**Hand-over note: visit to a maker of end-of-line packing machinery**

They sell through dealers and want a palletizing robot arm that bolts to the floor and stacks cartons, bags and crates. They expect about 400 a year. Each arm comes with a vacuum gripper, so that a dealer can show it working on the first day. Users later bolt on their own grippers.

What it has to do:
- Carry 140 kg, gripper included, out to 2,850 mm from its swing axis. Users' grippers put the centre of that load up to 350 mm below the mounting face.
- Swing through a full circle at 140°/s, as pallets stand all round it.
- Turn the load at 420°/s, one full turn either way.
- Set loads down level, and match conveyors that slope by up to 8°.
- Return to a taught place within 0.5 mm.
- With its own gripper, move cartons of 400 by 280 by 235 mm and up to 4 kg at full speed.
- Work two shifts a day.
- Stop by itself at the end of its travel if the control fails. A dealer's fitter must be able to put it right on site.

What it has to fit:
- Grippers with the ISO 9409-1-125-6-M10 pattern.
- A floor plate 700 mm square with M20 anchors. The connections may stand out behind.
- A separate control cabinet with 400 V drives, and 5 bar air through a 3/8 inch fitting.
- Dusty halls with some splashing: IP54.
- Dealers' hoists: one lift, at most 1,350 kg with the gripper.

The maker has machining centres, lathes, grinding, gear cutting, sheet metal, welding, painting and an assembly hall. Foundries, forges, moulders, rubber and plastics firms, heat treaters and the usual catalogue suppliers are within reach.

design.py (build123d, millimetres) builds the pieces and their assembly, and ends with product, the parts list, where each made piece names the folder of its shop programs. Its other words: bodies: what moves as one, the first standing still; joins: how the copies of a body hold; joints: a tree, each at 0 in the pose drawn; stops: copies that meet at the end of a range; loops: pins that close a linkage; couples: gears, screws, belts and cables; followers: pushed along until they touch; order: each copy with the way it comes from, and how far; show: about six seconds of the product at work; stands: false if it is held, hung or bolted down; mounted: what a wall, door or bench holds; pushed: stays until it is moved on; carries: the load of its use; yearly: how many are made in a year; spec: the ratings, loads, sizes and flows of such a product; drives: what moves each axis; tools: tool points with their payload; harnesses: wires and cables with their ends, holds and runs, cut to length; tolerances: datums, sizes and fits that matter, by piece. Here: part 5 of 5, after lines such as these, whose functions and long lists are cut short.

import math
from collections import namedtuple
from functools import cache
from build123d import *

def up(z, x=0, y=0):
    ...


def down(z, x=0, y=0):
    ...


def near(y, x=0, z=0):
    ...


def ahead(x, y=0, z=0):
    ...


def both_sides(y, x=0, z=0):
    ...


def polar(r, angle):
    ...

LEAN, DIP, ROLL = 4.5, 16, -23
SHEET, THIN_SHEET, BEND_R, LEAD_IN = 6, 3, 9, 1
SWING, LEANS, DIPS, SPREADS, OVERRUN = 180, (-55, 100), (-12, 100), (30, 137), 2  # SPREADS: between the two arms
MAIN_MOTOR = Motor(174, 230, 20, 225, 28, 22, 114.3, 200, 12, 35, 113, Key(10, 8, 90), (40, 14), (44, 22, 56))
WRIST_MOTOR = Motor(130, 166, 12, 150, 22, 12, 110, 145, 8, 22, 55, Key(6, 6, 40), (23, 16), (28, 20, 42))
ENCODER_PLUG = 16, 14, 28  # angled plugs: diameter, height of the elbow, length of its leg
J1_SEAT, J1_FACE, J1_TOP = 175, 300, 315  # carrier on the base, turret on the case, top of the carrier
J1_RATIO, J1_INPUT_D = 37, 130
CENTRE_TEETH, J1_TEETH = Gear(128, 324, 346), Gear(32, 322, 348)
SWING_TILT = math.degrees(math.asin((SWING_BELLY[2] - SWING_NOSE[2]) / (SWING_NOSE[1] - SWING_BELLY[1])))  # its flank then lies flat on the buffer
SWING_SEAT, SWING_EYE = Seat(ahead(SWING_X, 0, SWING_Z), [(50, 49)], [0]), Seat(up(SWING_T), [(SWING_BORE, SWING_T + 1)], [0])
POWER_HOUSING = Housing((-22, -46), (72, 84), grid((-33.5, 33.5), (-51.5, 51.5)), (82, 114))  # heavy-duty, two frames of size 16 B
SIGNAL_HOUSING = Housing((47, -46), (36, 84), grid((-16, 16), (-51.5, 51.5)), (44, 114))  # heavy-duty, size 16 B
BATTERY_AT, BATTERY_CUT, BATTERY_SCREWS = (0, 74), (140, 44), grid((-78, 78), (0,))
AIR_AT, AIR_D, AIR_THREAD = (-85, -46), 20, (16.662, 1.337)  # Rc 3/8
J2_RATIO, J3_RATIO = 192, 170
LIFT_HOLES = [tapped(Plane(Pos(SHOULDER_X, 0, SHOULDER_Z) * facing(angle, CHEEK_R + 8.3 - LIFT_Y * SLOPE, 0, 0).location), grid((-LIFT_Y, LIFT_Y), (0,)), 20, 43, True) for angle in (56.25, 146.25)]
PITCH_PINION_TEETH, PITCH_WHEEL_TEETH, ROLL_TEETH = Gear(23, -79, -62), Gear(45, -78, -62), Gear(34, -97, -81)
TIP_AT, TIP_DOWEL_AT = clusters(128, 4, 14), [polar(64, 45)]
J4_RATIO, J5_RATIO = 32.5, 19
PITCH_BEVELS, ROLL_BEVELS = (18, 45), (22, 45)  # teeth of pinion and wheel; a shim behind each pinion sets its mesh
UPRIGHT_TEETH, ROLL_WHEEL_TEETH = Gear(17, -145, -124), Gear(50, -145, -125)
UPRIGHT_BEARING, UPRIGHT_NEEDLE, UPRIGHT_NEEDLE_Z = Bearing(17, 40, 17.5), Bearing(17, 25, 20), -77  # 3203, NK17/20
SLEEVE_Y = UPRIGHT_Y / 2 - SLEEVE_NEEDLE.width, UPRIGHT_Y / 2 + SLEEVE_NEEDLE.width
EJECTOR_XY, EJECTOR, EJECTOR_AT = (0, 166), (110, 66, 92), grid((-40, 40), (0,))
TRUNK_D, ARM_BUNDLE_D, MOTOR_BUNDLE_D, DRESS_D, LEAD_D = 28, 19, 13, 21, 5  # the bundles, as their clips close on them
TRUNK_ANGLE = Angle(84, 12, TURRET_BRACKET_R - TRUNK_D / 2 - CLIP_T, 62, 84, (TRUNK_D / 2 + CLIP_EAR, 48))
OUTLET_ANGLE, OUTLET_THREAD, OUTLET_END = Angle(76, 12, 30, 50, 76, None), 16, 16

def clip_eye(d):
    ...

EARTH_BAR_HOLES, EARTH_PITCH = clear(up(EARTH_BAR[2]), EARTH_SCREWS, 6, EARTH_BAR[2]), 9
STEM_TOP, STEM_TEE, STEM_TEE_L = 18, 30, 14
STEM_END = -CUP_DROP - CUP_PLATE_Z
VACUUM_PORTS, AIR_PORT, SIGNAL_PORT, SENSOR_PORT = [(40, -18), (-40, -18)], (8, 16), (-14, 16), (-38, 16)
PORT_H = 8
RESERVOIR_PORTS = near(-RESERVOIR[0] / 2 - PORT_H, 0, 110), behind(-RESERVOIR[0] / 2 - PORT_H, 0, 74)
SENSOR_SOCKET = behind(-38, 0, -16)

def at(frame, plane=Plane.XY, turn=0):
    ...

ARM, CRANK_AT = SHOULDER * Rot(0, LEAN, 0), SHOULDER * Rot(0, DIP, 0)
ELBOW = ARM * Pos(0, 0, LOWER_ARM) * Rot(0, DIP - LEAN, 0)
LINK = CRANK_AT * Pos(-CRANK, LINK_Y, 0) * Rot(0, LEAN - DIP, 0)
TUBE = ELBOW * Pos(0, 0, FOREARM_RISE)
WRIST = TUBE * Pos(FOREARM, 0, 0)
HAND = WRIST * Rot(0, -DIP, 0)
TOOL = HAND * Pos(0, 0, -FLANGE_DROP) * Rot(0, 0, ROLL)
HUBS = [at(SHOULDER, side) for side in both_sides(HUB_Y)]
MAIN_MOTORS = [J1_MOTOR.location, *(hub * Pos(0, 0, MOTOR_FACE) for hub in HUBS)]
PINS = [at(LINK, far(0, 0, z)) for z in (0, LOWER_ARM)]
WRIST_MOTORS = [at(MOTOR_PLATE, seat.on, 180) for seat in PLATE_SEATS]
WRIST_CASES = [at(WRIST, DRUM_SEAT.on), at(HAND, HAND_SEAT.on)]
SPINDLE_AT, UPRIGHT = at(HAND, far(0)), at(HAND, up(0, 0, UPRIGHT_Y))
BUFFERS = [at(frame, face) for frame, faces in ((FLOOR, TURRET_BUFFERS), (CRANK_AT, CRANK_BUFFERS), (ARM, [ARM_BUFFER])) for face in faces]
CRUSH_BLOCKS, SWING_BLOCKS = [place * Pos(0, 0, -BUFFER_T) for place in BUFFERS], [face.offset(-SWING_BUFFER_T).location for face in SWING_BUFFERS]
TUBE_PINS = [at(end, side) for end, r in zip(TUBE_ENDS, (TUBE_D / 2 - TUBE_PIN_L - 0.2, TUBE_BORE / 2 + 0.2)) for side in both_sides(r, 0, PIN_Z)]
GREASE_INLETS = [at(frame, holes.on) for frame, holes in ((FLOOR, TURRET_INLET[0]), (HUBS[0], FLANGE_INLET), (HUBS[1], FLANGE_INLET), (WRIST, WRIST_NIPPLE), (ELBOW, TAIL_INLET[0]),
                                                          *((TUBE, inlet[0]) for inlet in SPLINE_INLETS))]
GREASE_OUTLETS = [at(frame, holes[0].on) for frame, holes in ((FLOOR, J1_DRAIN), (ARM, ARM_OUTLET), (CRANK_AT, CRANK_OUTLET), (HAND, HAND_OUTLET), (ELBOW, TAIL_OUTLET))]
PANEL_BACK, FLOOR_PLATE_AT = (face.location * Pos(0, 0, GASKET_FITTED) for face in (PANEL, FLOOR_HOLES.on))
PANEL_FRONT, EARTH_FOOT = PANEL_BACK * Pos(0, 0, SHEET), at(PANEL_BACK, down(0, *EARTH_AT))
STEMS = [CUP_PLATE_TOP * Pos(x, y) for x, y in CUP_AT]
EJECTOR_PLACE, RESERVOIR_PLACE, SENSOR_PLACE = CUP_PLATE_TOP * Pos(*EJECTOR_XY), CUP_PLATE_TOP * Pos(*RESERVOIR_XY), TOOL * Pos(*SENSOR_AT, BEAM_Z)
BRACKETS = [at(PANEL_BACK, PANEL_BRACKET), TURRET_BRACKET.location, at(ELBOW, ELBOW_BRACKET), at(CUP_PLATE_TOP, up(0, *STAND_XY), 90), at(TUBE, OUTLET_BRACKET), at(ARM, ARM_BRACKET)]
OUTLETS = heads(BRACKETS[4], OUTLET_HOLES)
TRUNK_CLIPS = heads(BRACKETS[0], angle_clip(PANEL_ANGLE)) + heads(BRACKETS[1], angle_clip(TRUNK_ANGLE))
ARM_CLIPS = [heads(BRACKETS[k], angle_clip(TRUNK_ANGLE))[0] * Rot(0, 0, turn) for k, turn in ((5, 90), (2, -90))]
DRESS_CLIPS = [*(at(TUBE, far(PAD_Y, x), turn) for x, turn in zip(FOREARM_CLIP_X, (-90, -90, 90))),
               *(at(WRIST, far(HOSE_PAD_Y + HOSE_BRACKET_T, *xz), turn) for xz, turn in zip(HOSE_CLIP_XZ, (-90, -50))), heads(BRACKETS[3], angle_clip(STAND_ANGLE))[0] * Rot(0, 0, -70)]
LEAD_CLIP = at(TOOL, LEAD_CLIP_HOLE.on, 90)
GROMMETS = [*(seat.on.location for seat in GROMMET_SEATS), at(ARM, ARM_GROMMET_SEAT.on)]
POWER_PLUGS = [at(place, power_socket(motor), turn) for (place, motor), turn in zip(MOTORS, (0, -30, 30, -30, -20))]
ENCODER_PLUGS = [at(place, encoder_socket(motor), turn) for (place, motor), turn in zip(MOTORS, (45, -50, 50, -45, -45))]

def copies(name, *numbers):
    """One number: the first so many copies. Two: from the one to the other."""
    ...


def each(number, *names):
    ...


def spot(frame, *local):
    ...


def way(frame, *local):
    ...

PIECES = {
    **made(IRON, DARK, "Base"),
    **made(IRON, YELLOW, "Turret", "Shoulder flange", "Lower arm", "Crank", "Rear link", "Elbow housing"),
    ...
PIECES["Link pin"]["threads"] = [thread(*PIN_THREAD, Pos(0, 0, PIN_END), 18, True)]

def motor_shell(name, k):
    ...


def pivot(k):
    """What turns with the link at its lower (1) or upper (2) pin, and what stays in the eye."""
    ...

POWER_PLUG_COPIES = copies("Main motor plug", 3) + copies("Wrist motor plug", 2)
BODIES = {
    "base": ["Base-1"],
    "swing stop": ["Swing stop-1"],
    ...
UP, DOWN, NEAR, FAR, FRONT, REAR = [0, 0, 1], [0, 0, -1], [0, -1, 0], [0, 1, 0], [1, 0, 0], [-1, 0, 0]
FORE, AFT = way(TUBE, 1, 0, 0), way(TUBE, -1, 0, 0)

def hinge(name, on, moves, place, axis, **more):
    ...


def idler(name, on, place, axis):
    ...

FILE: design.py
# The ranges are the controller's. Buffers stop J1, J2, J3 and the angle between the arms 2 degrees beyond them; in a runaway their blocks give 11 more at J1, and 5 at the others.
# The controller also keeps the two arms 30 to 137 degrees apart, which gives 2850 mm of reach, and 4300 N m on J2 and 3300 on J3 at most with 140 kg.
# J4 stays within 10 degrees of plumb, whatever the forearm's dip; here it has all that it travels against the forearm
# J4's load diagram: 140 kg with its centre to 200 mm under the flange at J1's full speed; at 360 mm the controller holds J1 to 119 degrees a second.
JOINTS = [
    hinge("J1", "base", "turret", Pos(0, 0, J1_FACE), UP, range=[-SWING, SWING]),
    hinge("J2", "turret", "lower arm", HUBS[0], FAR, range=[lean - LEAN for lean in LEANS]),
    hinge("J3", "turret", "crank", HUBS[1], FAR, range=[dip - DIP for dip in DIPS], after={"J2": 34}),
    hinge("elbow", "lower arm", "forearm", ELBOW, FAR),
    hinge("link pin", "crank", "rear link", PINS[0], FAR),
    hinge("J4", "forearm", "hand", WRIST, FAR, range=[DIP - 110, DIP + 22]),
    hinge("J5", "hand", "tool", WRIST_CASES[1], UP, range=[-360 - ROLL, 360 - ROLL]),
    hinge("swing stop", "base", "swing stop", SWING_SEAT.on.location, FRONT, range=[-2 * SWING_TILT, 0]),
    idler("centre gear", "turret", Pos(0, 0, CENTRE_TEETH.start), UP), idler("J1 rotor", "turret", MAIN_MOTORS[0], UP),
    idler("J2 rotor", "turret", MAIN_MOTORS[1], FAR), idler("J3 rotor", "turret", MAIN_MOTORS[2], FAR),
    idler("pitch input", "forearm", WRIST_CASES[0], FAR), idler("pitch tube", "forearm", TUBE, FORE), idler("J4 rotor", "forearm", WRIST_MOTORS[0], FORE),
    idler("roll input", "hand", WRIST_CASES[1], UP), idler("upright shaft", "hand", UPRIGHT * Pos(0, 0, UPRIGHT_NEEDLE_Z), UP), idler("bevel sleeve", "hand", SPINDLE_AT * Pos(0, 0, SLEEVE_Y[1]), FAR),
    idler("roll shaft", "forearm", TUBE, FORE), idler("J5 rotor", "forearm", WRIST_MOTORS[1], FORE),
]


def couple(follows, drive, ratio, follower, driver, **more):
    return {"follows": follows, "drive": drive, "ratio": ratio, "between": [follower, driver], **more}

PITCH_BEVEL_RATIO, ROLL_BEVEL_RATIO = (wheel / pinion for pinion, wheel in (PITCH_BEVELS, ROLL_BEVELS))
COUPLES = [
    couple("centre gear", "J1", J1_RATIO, "Turret reducer input-1", "Turret reducer carrier-1", unit=True),
    couple("J1 rotor", "centre gear", -CENTRE_TEETH.teeth / J1_TEETH.teeth, "Turret pinion-1", "Centre gear-1"),
    couple("J2 rotor", "J2", -J2_RATIO, "Shoulder reducer input-1", "Shoulder reducer case-1", unit=True),
    couple("J3 rotor", "J3", -J3_RATIO, "Shoulder reducer input-2", "Shoulder reducer case-2", unit=True),
    couple("pitch input", "J4", J4_RATIO, "Wrist reducer input-1", "Wrist reducer carrier-1", unit=True),
    couple("pitch tube", "pitch input", -PITCH_BEVEL_RATIO, "Pitch bevel pinion-1", "Pitch bevel wheel-1"),
    couple("J4 rotor", "pitch tube", -PITCH_WHEEL_TEETH.teeth / PITCH_PINION_TEETH.teeth, "Pitch pinion-1", "Pitch wheel-1"),
    couple("roll input", "J5", J5_RATIO, "Wrist reducer input-2", "Wrist reducer carrier-2", unit=True),
    couple("upright shaft", "roll input", -ROLL_WHEEL_TEETH.teeth / UPRIGHT_TEETH.teeth, "Upright shaft-1", "Roll wheel-1"),
    couple("bevel sleeve", "upright shaft", -1 / ROLL_BEVEL_RATIO, "Roll bevel wheel-2", "Roll bevel pinion-2"),
    couple("roll shaft", "bevel sleeve", ROLL_BEVEL_RATIO, "Roll bevel pinion-1", "Roll bevel wheel-1"),  # a differential: the shaft follows the sleeve and J4 together
    couple("J5 rotor", "roll shaft", -1, "Roll pinion-1", "Roll gear-1"),
]


def pressed(into, *names):
    return [[name, into, "press"] for name in names]


# Keys sit tight in P9 seats; they, the m6 dowels, seals, grommets and needle cups have their interference in their own tolerance, and stand size on size
JOINS = [
    *pressed("Turret reducer input-1", "Centre gear-1", *copies("Centre bearing inner", 2)),
    *pressed("Turret-1", "Tube seal-1", *copies("Large dowel", 2), *copies("Cheek grommet", 2), "Trunk grommet-1"), *pressed("Base-1", "Swing pin-1"),
    *pressed("Turret reducer case-1", "Turret seal-1"), *pressed("Shoulder reducer case-1", "Shoulder seal-1"), *pressed("Shoulder reducer case-2", "Shoulder seal-2"),
    *pressed("Lower arm-1", *copies("Elbow bearing outer", 2), *copies("Elbow seal", 2), "Arm grommet-1"),
    *pressed("Crank-1", *pivot(1)[1]), *pressed("Rear link-1", *copies("Link pin", 2)),
    *pressed("Elbow housing-1", "Elbow shaft-1", *pivot(2)[1], "Small dowel-1", *copies("Small dowel", 3, 4)),
    *pressed("Elbow shaft-1", *copies("Elbow bearing inner", 2)), *pressed("Forearm-1", "Small dowel-2", "Tail room seal-1", "Neck room seal-1"),
    *pressed("Wrist housing-1", "Hand bearing outer-1", "Neck sleeve-1"), *pressed("Neck sleeve-1", *copies("Neck bearing outer", 2), "Neck seal-1"),
    *pressed("Hand housing-1", "Face seal-1", "Upright needle bearing-1", *copies("Large dowel", 3, 5)), *pressed("Pitch spindle-1", "Spindle collar-1", "Spindle hub-1"),
    *pressed("Wrist reducer carrier-1", "Small dowel-5"), *pressed("Wrist reducer carrier-2", "Small dowel-6"),
    *pressed("Pitch wheel-1", *copies("Tube bearing inner", 2), "Tail needle bearing-1", "Shaft seal-1"), *pressed("Tail shaft-1", "Shaft bearing inner-1", "Gear key-2", "Roll gear-1"),
    *pressed("Pinion shaft-1", *copies("Neck bearing inner", 2), "Shaft seal-2", "Gear key-1", "Pitch bevel pinion-1"), *pressed("Pitch bevel pinion-1", "Nose needle bearing-1"),
    *pressed("Roll shaft-1", "Shaft bearing inner-2", "Gear key-3"), *pressed("Wrist reducer input-1", "Pitch bevel wheel-1"), *pressed("Wrist reducer input-2", "Roll wheel-1"),
    *pressed("Drive tube-1", *each(1, "Tail coupling", "Neck coupling", "Neck tube seal")), *pressed("Drive shaft-1", *copies("Shaft coupling", 2)),
    *pressed("Tail coupling-1", "Tail tube seal-1", *copies("Tube pin", 2)), *pressed("Neck coupling-1", *copies("Tube pin", 3, 4)), *([*each(k, "Shaft pin", "Shaft coupling"), "press"] for k in (1, 2)),
    ["Support bearing inner-1", "Drive tube-1", "glue"], *([*each(k, "Buffer", "Crush block"), "glue"] for k in range(1, 8)), *([*each(k, "Swing buffer", "Swing block"), "glue"] for k in (1, 2)),
    *([name, "Drive shaft-1", "glue"] for name in copies("Steady bearing inner", 2)), ["Roll bevel pinion-1", "Roll shaft-1", "glue"], ["Roll bevel pinion-2", "Upright shaft-1", "glue"],
    *pressed("Bevel sleeve-1", *copies("Roll bevel wheel", 2), *copies("Sleeve needle bearing", 2)), *pressed("Roll bevel wheel-1", *copies("Wheel dowel", 2)),
    *pressed("Upright shaft-1", "Upright bearing inner-1", "Gear key-4"), *pressed("Tool flange-1", "Large dowel-6"),
]


def put(names, side=None, travel=80):
    step = {"put": [names] if isinstance(names, str) else names}
    return {**step, "from": side, "travel": travel} if side else step


def led_in(names, *moves):
    return {**put(names), "path": [[round(length * v, 3) for v in side] for side, length in moves]}


def aside(name, *steps):
    return {"group": name, "steps": list(steps)}


def rings(name, k):
    return each(k, f"{name} bearing inner", f"{name} bearing outer")


def fit_motor(name, k, place, *gear_steps):
    return [aside(f"{name} {k}", put(motor_shell(name, k) + [f"{name} rotor-{k}"]), put(f"{name} O-ring-{k}", way(place, 0, 0, -1), 90), *gear_steps),
            put(f"@{name} {k}", way(place), 150), put(copies(f"{name} screw", 4 * k - 3, 4 * k), way(place), 280)]


def fit_clip(name, k, place):
    return [put(name, way(place), 25), put(f"Clip screw-{k}", way(place), 25)]


def fit_bracket(name, k):
    screw, pair = (("Short bracket screw", 1), ("Bracket screw", 1), ("Bracket screw", 2), ("Bracket screw", 3), ("Short bracket screw", 2), ("Bracket screw", 4))[k]
    return [put(name, way(BRACKETS[k]), 60), put(copies(screw, 2 * pair - 1, 2 * pair), way(BRACKETS[k]), 60)]


def fit_buffer(k):
    """Those of J1 count on from the others."""
    side = way((CRUSH_BLOCKS + SWING_BLOCKS)[k - 1])
    block, pad = each(k, "Crush block", "Buffer") if k <= len(BUFFERS) else each(k - len(BUFFERS), "Swing block", "Swing buffer")
    screws = copies("Buffer screw", 2 * k - 1, 2 * k)
    return [put(block, side, 14), put(screws, side, 60) if k <= len(BUFFERS) else led_in(screws, (side, 75), (FRONT, 90)), put(pad, side, 14)]


def fit_nipple(k):
    return put(f"Grease nipple-{k}", way(GREASE_INLETS[k - 1]), 60)


def fit_drain(k):
    return put(f"Drain plug-{k}", way(GREASE_OUTLETS[k - 1]), 20)


def draw_on(gear, name, k, side):
    return [put(gear, side, 120), put(f"{name} washer-{k}", side), put(f"{name} screw-{k}", side)]


def fill_eye(k):
    return [step for n, side in ((2 * k - 1, NEAR), (2 * k, FAR)) for step in (put(rings("Link", n), side, 40), put(f"Link seal-{n}", side, 40))]


SIDES = (1, NEAR), (2, FAR)
ORDER = [
    aside("base", put("Base-1"), *fit_buffer(8), *fit_buffer(9), put("Swing stop-1", FRONT), put("Swing pin-1", FRONT, 110)),
    aside("J1 reducer", put(each(1, "Turret reducer carrier", "Turret reducer case")), put("Turret seal-1", DOWN), fit_drain(1), put(rings("Centre", 1), UP), put("Turret reducer input-1", UP),
          put("Turret O-ring-1", UP, 90), put("Centre gear-1", UP), put(rings("Centre", 2), UP)),
    aside("turret", put("Turret-1"), put(["Tube seal-1", "Stop dog-1"], DOWN, 120), put(copies("Dog screw", 2), DOWN), fit_nipple(1), *(step for k in range(1, 5) for step in fit_buffer(k)),
          *(put(f"Large dowel-{k}", side) for k, side in SIDES), put("@J1 reducer", DOWN, 120), put(copies("Turret screw", 24), DOWN, 160),
          put("Tube O-ring-1", DOWN), put("Cable tube-1", DOWN, 250), put("@base", DOWN, 140), put(copies("Base screw", 12), DOWN, 220)),
    put("@turret"), put(copies("Spare screw", 2), NEAR), *(put(copies("Lift plug", 2 * k + 1, 2 * k + 2), way(holes.on.location), 20) for k, holes in enumerate(LIFT_HOLES)),
    *fit_motor("Main motor", 1, MAIN_MOTORS[0], *draw_on("Turret pinion-1", "Turret pinion", 1, DOWN)),
    aside("lower arm", put("Lower arm-1"), fit_drain(2), *fit_buffer(7), *fit_bracket("Trunk bracket-3", 5)),
    aside("crank", put("Crank-1"), fit_drain(3), *fit_buffer(5), *fit_buffer(6), *fill_eye(1)),
    put("@crank", UP, 450), led_in("@lower arm", (way(ARM), 500)),
    *(step for k, side in SIDES for step in (
        aside(f"shoulder reducer {k}", put(each(k, "Shoulder reducer case", "Shoulder reducer carrier", "Shoulder reducer input")), put(f"Shoulder O-ring-{k}", way(HUBS[k - 1], 0, 0, -1)),
              put(f"Shoulder seal-{k}", side)),
        put(f"@shoulder reducer {k}", side, 220), put(copies("Hub screw", 24 * k - 23, 24 * k), side, 180), put(f"Carrier O-ring-{k}", side), put(f"Shoulder flange-{k}", side),
        put(copies("Cheek screw", 16 * k - 15, 16 * k) + copies("Carrier screw", 12 * k - 11, 12 * k), side, 100), fit_nipple(k + 1), *fit_motor("Main motor", k + 1, MAIN_MOTORS[k]))),
    aside("tail shaft", put("Tail shaft-1"), put(rings("Shaft", 1), AFT), put("Shaft circlip-1", AFT), put("Gear key-2", FAR)),
    aside("pitch wheel", put("Pitch wheel-1"), put("Tail needle bearing-1", AFT), put("Shaft seal-1", AFT), put("@tail shaft", AFT, 180), put("Bore circlip-1", AFT), *draw_on("Roll gear-1", "Gear", 1, AFT)),
    aside("elbow", put("Elbow housing-1"), fit_nipple(5), fit_drain(5), *fill_eye(2), put(rings("Tube", 1), FORE), put(rings("Tube", 2), FORE), put("@pitch wheel", AFT, 200),
          put("Wheel circlip-1", FORE, 120), put("Tail sleeve-1", FORE, 120)),
    put("@elbow", UP, 250), put("Elbow shaft-1", NEAR, 360), put("Elbow spacer-1", FAR),
    # Each elbow bearing is pressed on against an anvil on the shaft's other end, so both go in before either cap.
    *(step for k, side in SIDES for step in (put(f"Elbow seal-{k}", side), put(rings("Elbow", k), side))),
    *(step for k, side in SIDES for step in (put(f"Elbow shim-{k}", side), put(f"Elbow cap-{k}", side), put(copies("Cap screw", 6 * k - 5, 6 * k), side))),
    put("Rear link-1", way(LINK, -1, 0, 0), 160),
    put(copies("Link pin", 2), NEAR, 140), put(copies("Link bush", 2), FAR, 60), put(copies("Locknut", 2), FAR, 30),
    aside("drive shaft", put("Drive shaft-1"), put("Shaft coupling-1", AFT), put("Shaft coupling-2", FORE), put(copies("Shaft pin", 2), way(TUBE), 40), put(rings("Steady", 1), AFT, 420), put(rings("Steady", 2), FORE, 420)),
    aside("tail coupling", put("Tail coupling-1"), put("Tail tube seal-1", FORE)),
    aside("drive tube", put("Drive tube-1"), put("@tail coupling", AFT), put("Neck coupling-1", FORE), *(put(f"Tube pin-{k}", way(place), 20) for k, place in enumerate(TUBE_PINS, 1)),
          put(rings("Support", 1), AFT, 1050), put("@drive shaft", FORE, 1400), put("Neck tube seal-1", FORE)),
    aside("forearm", put("Forearm-1"), put("Tail room seal-1", AFT), fit_nipple(6)),
    put("Small dowel-1", FORE), put("@forearm", FORE, 120), put(copies("Forearm washer", 12), FORE, 100), put(copies("Forearm screw", 12), FORE, 100),
    put("@drive tube", FORE, 1500), put(["Neck room seal-1", "Small dowel-2"], FORE), fit_nipple(7),
    aside("pitch bevel pinion", put("Pitch bevel pinion-1"), put("Nose needle bearing-1", FORE)),
    aside("roll shaft", put("Roll shaft-1"), put(rings("Shaft", 2), FORE, 240), put("Shaft circlip-2", FORE, 240)),
    aside("pinions", put("Neck sleeve-1"), put(rings("Neck", 1), AFT), put("Neck seal-1", AFT), put("Pinion shaft-1", AFT, 180), put("Shaft seal-2", AFT), put("Neck spacer-1", FORE, 140), put(rings("Neck", 2), FORE),
          put("Locknut-3", FORE), put("Pitch shim-1", FORE), put("Gear key-1", FAR), put("@pitch bevel pinion", FORE), put("@roll shaft", AFT, 250), put("Bore circlip-2", AFT),
          put("Roll shim-1", FORE), put("Gear key-3", FAR), put("Roll bevel pinion-1", FORE)),
    aside("pitch reducer", put(each(1, "Wrist reducer case", "Wrist reducer carrier", "Wrist reducer input")), put("Wrist O-ring-1", FAR), put("Pitch bevel wheel-1", FAR), put("Small dowel-5", NEAR)),
    aside("bevel sleeve", put("Bevel sleeve-1"), put(each(1, "Sleeve needle bearing", "Roll bevel wheel"), NEAR), put(copies("Wheel dowel", 2), FAR), put(each(2, "Sleeve needle bearing", "Roll bevel wheel"), FAR)),
    aside("upright shaft", put("Upright shaft-1"), put("Bearing keeper-1", UP, 100), put(rings("Upright", 1), UP, 100), put("Upright circlip-1", UP, 100)),
    aside("roll reducer", put(each(2, "Wrist reducer case", "Wrist reducer carrier", "Wrist reducer input")), put("Wrist O-ring-2", UP), put("Roll wheel-1", UP), put("Small dowel-6", DOWN)),
    aside("hand", put("Hand housing-1"), put("Upright needle bearing-1", DOWN, 120), put("@upright shaft", DOWN, 140), put(copies("Keeper screw", 2), DOWN),
          led_in("Roll shim-2", (UP, 30), (NEAR, 180)), led_in("Gear key-4", (NEAR, 180)), led_in("Roll bevel pinion-2", (UP, 30), (NEAR, 180)),
          put("@roll reducer", DOWN), put(copies("Wrist case screw", 17, 32), DOWN), put("Output O-ring-2", DOWN), put("Tool flange-1", DOWN), put([*copies("Output screw", 9, 16), "Large dowel-6"], DOWN),
          fit_drain(4), put("Spindle O-ring-1", FAR), put("Pitch spindle-1", FAR, 270), put(copies("Spindle screw", 12) + copies("Large dowel", 3, 5), FAR), put("Sleeve shim-1", NEAR, 240), put("Thrust sleeve-2", NEAR, 240),
          put("@bevel sleeve", NEAR, 220), put("Thrust sleeve-1", NEAR, 180), put("Spindle collar-1", NEAR, 180), put("Face seal-1", NEAR, 200)),
    aside("wrist", put("Wrist housing-1"), fit_nipple(4), put("@pinions", AFT, 200), put(copies("Sleeve screw", 4), AFT),
          put("@pitch reducer", NEAR), put(copies("Wrist case screw", 16), NEAR), put(rings("Hand", 1), FAR), put("@hand", FAR, 280),
          put("Output O-ring-1", NEAR), put("Spindle hub-1", NEAR), put([*copies("Output screw", 8), "Spindle O-ring-2", "Spindle shim-1"], NEAR),
          put("End plate-1", NEAR), put(copies("End plate screw", 4), NEAR), put("Wrist cover-1", NEAR), put("Cover screw-1", NEAR)),
    put("@wrist", FORE, 120), *(led_in(f"Neck {name}-{k + 1}", (FORE, lift), (way(WRIST, 0, y / 64, z / 64), 160)) for k, (y, z) in enumerate(TIP_AT) for name, lift in (("washer", 37), ("screw", 41))),
    put(copies("Small dowel", 3, 4), AFT),
    aside("motor plate", put("Motor plate-1"), put("Tail O-ring-1", FORE)), put("@motor plate", AFT, 320), put(copies("Plate screw", 6), AFT, 60),
    *(step for k, gear in ((1, "Pitch pinion-1"), (2, "Roll pinion-1"))
      for step in fit_motor("Wrist motor", k, WRIST_MOTORS[k - 1], *draw_on(gear, "Pinion", k, FORE))),
    *fit_bracket("Trunk bracket-2", 2), put(["Cable shield-1", "Hose bracket-1"], FAR), put(copies("Shield screw", 2) + copies("Hose bracket screw", 2), FAR),
    aside("outlet", put("Outlet bracket-1"), put(each(1, "Air outlet", "Signal outlet"), way(TUBE)), put(copies("Outlet nut", 2), way(TUBE, 0, 0, -1))), *fit_bracket("@outlet", 4),
    aside("beam", put("Gripper beam-1"), put("Carton sensor-1", DOWN), put(copies("Sensor screw", 2), UP), put("Gripper adapter-1", UP), put(copies("Beam screw", 4), DOWN)),
    aside("cup plate", put("Cup plate-1"), *(put(each(k, "Suction stem", "Suction cup"), DOWN) for k in range(1, 7)), put(copies("Stem nut", 6), UP), put([*copies("Stem tee", 6), "Ejector-1"], UP),
          put("Reservoir-1", UP),
          put([*copies("Ejector screw", 2), "Reservoir screw-1"], DOWN), *fit_bracket("Hose stand-1", 3), put(copies("Gripper post", 4), UP)),
    aside("gripper", put("@beam"), put("@cup plate", DOWN, 200), put(copies("Post screw", 4), DOWN, 200)), put("@gripper", DOWN), put(copies("Adapter screw", 6), DOWN, 260),
    aside("panel", put("Connector panel-1"), put(each(1, "Power socket", "Signal socket", "Battery box", "Air inlet"), REAR), put(copies("Socket screw", 10), REAR),
          put(["Air inlet nut-1", "Earth bar-1"], FRONT), put(copies("Earth washer", 2), FRONT), put(copies("Earth screw", 2), FRONT), *fit_bracket("Panel bracket-1", 0)),
    # The harnesses come finished and tested from the bench, and are drawn in here. Their split grommets and open clips then close round them.
    put("Panel gasket-1", REAR), put("Trunk grommet-1", UP, 30),
    {**led_in("Trunk bracket-1", (UP, 58), (FAR, 142), (REAR, 420)), "turn": {"at": spot(BRACKETS[1], 0, (TRUNK_ANGLE.heel - TRUNK_ANGLE.toe) / 2, 0), "axis": UP, "angle": 45}},
    led_in(copies("Bracket screw", 2), (UP, 76), (FAR, 160), (REAR, 420)), *fit_clip("Trunk clip-2", 2, TRUNK_CLIPS[1]),
    *(put(f"Cheek grommet-{k}", side, 30) for k, side in SIDES), *fit_clip("Arm clip-1", 3, ARM_CLIPS[0]), put("Arm grommet-1", FAR), *fit_clip("Arm clip-2", 4, ARM_CLIPS[1]),
    put(copies("Dress clip", 5), FAR), put(copies("Clip screw", 5, 9), FAR), *fit_clip("Dress clip-6", 10, DRESS_CLIPS[5]), *fit_clip("Lead clip-1", 11, LEAD_CLIP),
    *(put([POWER_PLUG_COPIES[k], f"Encoder plug-{k + 1}"], way(place), 20) for k, place in enumerate(POWER_PLUGS)),
    # The trunk's half turn lets it hang 250 mm out of the base's box, where it is plugged and clipped to the panel.
    aside("wired panel", put("@panel"), *fit_clip("Trunk clip-1", 1, TRUNK_CLIPS[0])), put("@wired panel", REAR, 170), put(copies("Panel screw", 8), REAR),
    put("Floor gasket-1", DOWN), put("Floor plate-1", DOWN), put(copies("Floor screw", 12), DOWN), put("Carton-1", DOWN),
]


def hold(name, place, d, screw):
    eye = at(place, clip_eye(d))
    return {"by": name, "at": spot(eye), "along": way(eye), "after": f"Clip screw-{screw}"}


def end(on, by, place, **more):
    return {"on": on, "by": by, "at": spot(place), "out": way(place), **more}


def sleeved(*via, cover="sleeve", **more):
    return {"via": list(via), "cover": cover, **more}


def motor_ends(k):
    name, n, motor, by, amps, mm2 = ("Main motor", k, MAIN_MOTOR, "M40 6", 70, 16) if k < 4 else ("Wrist motor", k - 3, WRIST_MOTOR, "M23 6", 30, 4)
    leg = lambda plug: ahead(plug[2], 0, plug[1])
    more = {"keyed": f"length and label J{k}"}
    return {f"power{k}": end(f"{name} stator-{n}", by, at(POWER_PLUGS[k - 1], leg(motor.plug)), drawn=POWER_PLUG_COPIES[k - 1], amps=amps, mm2=mm2, **more),
            f"encoder{k}": end(f"{name} cap-{n}", "M12 8", at(ENCODER_PLUGS[k - 1], leg(ENCODER_PLUG)), drawn=f"Encoder plug-{k}", **more)}


def module_end(socket, housing, offset, pins, amps, mm2):
    place = at(PANEL_BACK * Pos(*housing.at), down(-5, *offset))
    return end("Connector panel-1", f"heavy-duty {pins}", place, drawn=f"{socket} socket-1", amps=amps, mm2=mm2, keyed="coding pins")


def motor_wires(k):
    """Fine single cores, which bear five times the twist of a jacketed motor cable."""
    module, first, section, amps = ("main", 3 * k - 3, 6, 20) if k < 4 else ("wrist", 3 * k - 12, 1.5, 5.5)
    return [*([f"J{k} {phase}", f"{module}.{first + n}", f"power{k}.{pin}", f"{section} mm2 flex PTFE 600 V {colour}", amps] for n, (phase, pin, colour) in enumerate((("U", 1, "brown"), ("V", 2, "black"), ("W", 4, "grey")), 1)),
            ["PE", f"earth.{k}", f"power{k}.3", f"{section} mm2 flex PTFE 600 V green-yellow"],
            *([f"J{k} brake{pole}", f"brakes.{2 * k - 1 + n}", f"power{k}.{5 + n}", f"0.5 mm2 flex PTFE 600 V {colour}", 0.4] for n, (pole, colour) in enumerate((("+", "white"), ("-", "blue"))))]


def encoder_cables(k):
    signal = [("+5V", "red", 0.3), ("0V", "black", 0.3), (f"J{k} data+", "green", 0.02), (f"J{k} data-", "yellow", 0.02)]
    return [{"kind": "4x0.25 screened torsion robot cable", "d": 5.2, "from": "signal", "to": f"encoder{k}",
             "cores": [[net, str(4 * k - 4 + pin), str(pin), colour, load] for pin, (net, colour, load) in enumerate(signal, 1)]},
            {"kind": "2x0.25 torsion robot cable", "d": 3.8, "from": "battery", "to": f"encoder{k}",
             "cores": [[net, str(2 * k - 1 + n), str(5 + n), colour, 0.001] for n, (net, colour) in enumerate((("+6V", "orange"), ("0V battery", "violet")))]}]


def hand_lines(start, air, first_pin, finish, air_finish):
    cores = [[net, str(first_pin + n), str(n + 1), colour, amps] for n, (net, colour, amps) in enumerate(HAND_NETS)]
    return [{"kind": "6x0.25 torsion robot cable", "d": 5.4, "from": start, "to": finish, "cores": cores}, {"kind": "PU hose 8x5 black", "d": 8, "from": air, "to": air_finish}]


def outlet_ends(mouth):
    return {"outlet air": end("Air outlet-1", "fitting", at(OUTLETS[0], mouth)), "outlet": end("Signal outlet-1", "M12 8", at(OUTLETS[1], mouth))}


def vacuum_hose(k, start, finish, *via):
    return {"name": f"Vacuum hose {k}", "ends": {"a": start, "b": finish}, "runs": [["a", *via, "b"]], "cables": [{"kind": "PU hose 6x4 black", "d": 6, "from": "a", "to": "b"}]}


def tee(k, side):
    return end(f"Stem tee-{k}", "fitting", at(STEMS[k - 1], both_sides(STEM_TEE_L, 0, STEM_TEE)[side > 0]))


def port(by, xy):
    return end("Ejector-1", by, EJECTOR_PLACE * Pos(*xy, EJECTOR[2] + PORT_H))


# Rails, all from the cabinet unless said; its two-channel stop circuit opens the motor and brake rails, and the brakes close by spring:
#   400 V three-phase behind the cabinet's breaker, one current-limited amplifier a motor, 1.5 N m an ampere; power socket, bundles power1 to power5:
#     J1 to J3 20 A (62 A peak) on 6 mm2 and 70 A contacts, J4 and J5 5.5 A (21 A peak) on 1.5 mm2 and contacts of 30 A or more
#   protective earth: from the socket's frame 6 mm2 to the earth bar on the panel, and from there a core of the phases' size to each motor's frame, which is screwed to its link
#   90 V, 0.4 A a brake, from the brake outputs: two cores of each power bundle
#   5 V, 0.3 A an encoder, with its serial pair to the servo card: signal socket, cables encoder1 to encoder5
#   6 V, 1 mA, from the battery box in the base: a two-core cable to each encoder
#   24 V, 0.5 A, fused at 1 A, hand outputs (suck, blow off) and inputs (vacuum switch, carton sensor): signal socket, outlet on the forearm, hand cable; the valve latches in a stop
#   air, 5 bar: inlet on the panel, 8 mm hose to the outlet, and on to the ejector
HAND_NETS = [("+24V", "brown", 0.5), ("0V hand", "blue", 0.5), ("suck", "white", 0.1), ("blow off", "grey", 0.1), ("vacuum made", "black", 0.01), ("carton seen", "pink", 0.01)]
AXES = range(1, 6)
COIL, COIL_R, DRESS = at(TOOL, ahead(110, 290, 0)), 110, "grey conduit 15"
HARNESSES = [
    {"name": "Arm", "after": "Panel gasket-1",
     "ends": {"main": module_end("Power", POWER_HOUSING, (-18, 0), 10, 70, 16), "wrist": module_end("Power", POWER_HOUSING, (18, -20), 6, 40, 6), "brakes": module_end("Power", POWER_HOUSING, (18, 8), 12, 10, 2.5),
              "signal": module_end("Signal", SIGNAL_HOUSING, (0, 0), 40, 10, 2.5),
              "frame": end("Power socket-1", "ferrule", at(PANEL_BACK * Pos(*POWER_HOUSING.at), down(-5, 26, -37))),
              "earth": end("Earth bar-1", "ferrule", at(EARTH_FOOT, EARTH_BAR_HOLES.on), row=UP, pitch=EARTH_PITCH),
              "battery": end("Battery box-1", "Micro-Fit 2x5", at(PANEL_FRONT, near(BATTERY_AT[1] - BATTERY_CUT[1] / 2 + 1, 58, -32)), row=FRONT),
              "air": end("Air inlet-1", "fitting", at(PANEL_FRONT, down(-20, *AIR_AT))), **outlet_ends(down(-SHEET - OUTLET_END)),
              **{name: plug for k in AXES for name, plug in motor_ends(k).items()}},
     "holds": {"panel": hold("Trunk clip-1", TRUNK_CLIPS[0], TRUNK_D, 1), "turret": hold("Trunk clip-2", TRUNK_CLIPS[1], TRUNK_D, 2),
               "hub": hold("Arm clip-1", ARM_CLIPS[0], ARM_BUNDLE_D, 3), "elbow": hold("Arm clip-2", ARM_CLIPS[1], ARM_BUNDLE_D, 4),
               **{name: {"by": by, "at": spot(place, 0, 0, -5), "along": way(place), "after": by} for name, by, place in zip(("cheek2", "cheek3", "ear"), (*copies("Cheek grommet", 2), "Arm grommet-1"), GROMMETS)},
               **{f"dress{k + 1}": hold(f"Dress clip-{k + 1}", place, DRESS_D, k + 5) for k, place in enumerate(DRESS_CLIPS[:3])},
               "pedestal": {"at": [-200, 75, 475], "along": [-0.8, -0.5, 0.3]},
               "tail": {"at": spot(ELBOW, -60, 110, 252), "along": way(ELBOW, -0.6, -0.8, 0)}, "split": {"at": spot(TUBE, 1170, 104, -32), "along": FORE}},
     "runs": [["main", 140, "panel"], ["wrist", 140, "panel"], ["brakes", 125, "panel"], ["signal", 140, "panel"], ["air", 165, "panel"], ["battery", 170, [-395, -64, 120], "panel"], ["earth", 150, "panel"], ["frame", 120, "earth"],
              # A free half turn round the base's room winds and unwinds with J1, and shares its twist with the upright stretch.
              sleeved("panel", 1100, [-200, 0, 80], [-110, -90, 55], [0, -140, 45], [105, -85, 45], [115, 5, 50], [50, 30, 80], [0, 0, 190], [0, 0, 380], "turret"),
              # J1's cables stay low, under the rear link's sweep, and rise behind their motor.
              sleeved("turret", 280, [-35, 35, 503], [-120, 90, 475], "pedestal"), sleeved("pedestal", 130, "power1"), sleeved("pedestal", 275, [-265, 30, 520], [-280, -12, 595], "encoder1"),
              *(run for k, side in ((2, -1), (3, 1))
                for run in (sleeved("turret", 297, [18, side * 35, 497], [65, side * 105, 497], [115, side * 165, 497], f"cheek{k}"), sleeved(f"cheek{k}", 200, f"power{k}"), sleeved(f"cheek{k}", 280, f"encoder{k}"))),
              sleeved("turret", 450, [40, 0, 535], [140, -10, 585], [210, -18, 665], "hub"),
              sleeved("hub", 1120, spot(ARM, 85, -20, 330), spot(ARM, 95, -20, 600), spot(ARM, 55, -30, 860), spot(ARM, 25, 40, 962), "ear"),
              sleeved("ear", 390, spot(ARM, 25, 255, 1000), spot(ARM, 15, 255, 1100), "elbow"),
              sleeved("elbow", 210, spot(ELBOW, -15, 195, 215), "tail"), sleeved("tail", 275, "power4"), sleeved("tail", 160, "power5"), sleeved("tail", 335, "encoder4"), sleeved("tail", 245, "encoder5"),
              sleeved("elbow", 418, spot(ELBOW, 25, 198, 180), spot(ELBOW, 150, 125, 184), "dress1"),
              sleeved("dress1", 392, "dress2", 347, "dress3", 114, "split", cover=DRESS), ["split", 180, "outlet air"], ["split", 110, "outlet"]],
     "wires": [["PE", "frame.1", "earth.6", "6 mm2 flex PTFE 600 V green-yellow"], *(wire for k in AXES for wire in motor_wires(k))],
     "cables": [*(cable for k in AXES for cable in encoder_cables(k)), *hand_lines("signal", "air", 31, "outlet", "outlet air")]},
    {"name": "Hand", "after": "Panel gasket-1",
     "ends": {**outlet_ends(up(OUTLET_END)), "hand air": port("fitting", AIR_PORT), "hand": port("M12 8", SIGNAL_PORT)},
     "holds": {**{f"dress{k}": hold(f"Dress clip-{k}", DRESS_CLIPS[k - 1], DRESS_D, k + 4) for k in (4, 5, 6)},
               "join": {"at": spot(TUBE, 1328, 108, 186), "along": way(TUBE, 1, 0, 0.5)}, "fork": {"at": spot(TOOL, 68, 138, 50), "along": way(TOOL, -1, -0.05, 0.2)}},
     "runs": [["outlet air", 103, "join"], ["outlet", 105, "join"], sleeved("join", 149, "dress4", 210, "dress5", cover=DRESS),
              sleeved("dress5", 1280, spot(HAND, 115, 130, 57), spot(HAND, 120, 210, -110), *(spot(COIL, *polar(COIL_R, angle), (angle - 90) / 4) for angle in range(-90, 91, 45)), "dress6", cover=DRESS),
              sleeved("dress6", 73, "fork"), ["fork", 100, "hand air"], ["fork", 115, "hand"]],
     "cables": hand_lines("outlet", "outlet air", 1, "hand", "hand air")},
    {"name": "Sensor lead", "after": "Panel gasket-1", "ends": {"valve": port("M8 4", SENSOR_PORT), "sensor": end("Carton sensor-1", "M8 4", at(SENSOR_PLACE, SENSOR_SOCKET))},
     "holds": {"beam": hold("Lead clip-1", LEAD_CLIP, LEAD_D, 11)},
     "runs": [["valve", 250, spot(TOOL, -55, 170, 62), spot(TOOL, -72, 130, -20), "beam", 294, spot(TOOL, -62, -70, -45), spot(TOOL, -112, -140, -65), "sensor"]],
     "cables": [{"kind": "3x0.25 robot cable", "d": 4.4, "from": "valve", "to": "sensor", "cores": [[net, pin, pin, colour, 0.05] for pin, (net, colour, _) in zip("134", HAND_NETS[:2] + HAND_NETS[5:])]}]},
    vacuum_hose(1, port("fitting", VACUUM_PORTS[0]), tee(6, 1), 200, spot(TOOL, 75, 150, 32), spot(TOOL, 98, 165, -25)),
    vacuum_hose(2, port("fitting", VACUUM_PORTS[1]), tee(3, 1), 200, spot(TOOL, -58, 150, 32), spot(TOOL, -84, 162, -25)),
    *(vacuum_hose(n, tee(k, -1), tee(k - 1, 1), 73) for n, k in enumerate((6, 5, 3, 2), 3)),
    vacuum_hose(7, tee(4, -1), end("Reservoir-1", "fitting", at(RESERVOIR_PLACE, RESERVOIR_PORTS[0])), 135, spot(TOOL, 86, -150, -30)),
    vacuum_hose(8, tee(1, -1), end("Reservoir-1", "fitting", at(RESERVOIR_PLACE, RESERVOIR_PORTS[1])), 215, spot(TOOL, -70, -145, -45), spot(TOOL, -10, -115, -30)),
]


def drive(joint, name, k, rated, peak, speed, **more):
    return {"joint": joint, "by": each(k, f"{name} stator", f"{name} rotor"), "rated": rated, "peak": peak, "speed": speed, "brake": True, **more}


def pose(turn, lean, dip, roll, seconds):
    """The pitch axis takes back what the crank gives, so the carton stays level."""
    return {"move": {"J1": turn, "J2": lean, "J3": dip, "J4": -dip, "J5": roll}, "seconds": seconds}


product = {
    "name": "Five-axis palletizing robot, 140 kg",
    "yearly": 400,
    "pieces": PIECES, "bodies": BODIES, "joins": JOINS, "joints": JOINTS, "couples": COUPLES, "order": ORDER, "harnesses": HARNESSES,
    "loops": [{"between": ["rear link", "forearm"], "at": spot(PINS[1]), "axis": FAR}],
    "followers": [{"joint": "swing stop", "between": ["Swing stop-1", "Stop dog-1"], "pushed": True}],
    "stops": [{"joint": "swing stop", "at": tilt, "between": ["Swing stop-1", f"Swing buffer-{k}"]} for k, tilt in ((1, -2 * SWING_TILT), (2, 0))],
    # Rated: motor torque x ratio x 0.8 to 0.85, or the reducer's rating if that is less. Peak: 2.5 x the reducer's rating at most.
    "drives": [drive("J1", "Main motor", 1, 3500, 11000, 140), drive("J2", "Main motor", 2, 4900, 12250, 115), drive("J3", "Main motor", 3, 4300, 12250, 135),
               drive("J4", "Wrist motor", 1, 490, 1225, 135), drive("J5", "Wrist motor", 2, 340, 1225, 420, **{"with": "J4"})],
    "tools": [{"on": "Tool flange-1", "at": spot(TOOL), "payload_kg": 140}],
    "show": [pose(0, -8, -10, 0, 0.8), pose(-62, -6, 8, 90, 1.3), pose(-62, 14, 34, 90, 1), pose(-62, -6, 8, 90, 0.8), pose(40, 20, -14, -280, 1.6), pose(40, 42, 0, -280, 1), pose(0, 0, 0, 0, 1.3)],
    "carries": [{"on": ["Tool flange-1"], "newtons": 1373}],
    "stands": False, "mounted": ["Base-1"],
    # The spindle's three dowels share the torque, so their holes are reamed through both pieces once the screws are tight
    "tolerances": {"together": [["Pitch spindle", "Hand housing"]]},
    "spec": {"grams": 1253000, "volts": 400, "ip": 54, "mates": [["Tool flange-1", "PCD 125"]],  # the sum of the pieces, gripper included
             "flows": [{"of": "air", "bar": 0.6, "in": spot(STEMS[5], 0, 0, STEM_END + 9), "out": spot(STEMS[5], 0, STEM_TEE_L - 3, STEM_TEE), "bore": 3}]},  # vacuum, from one cup to its hose
}
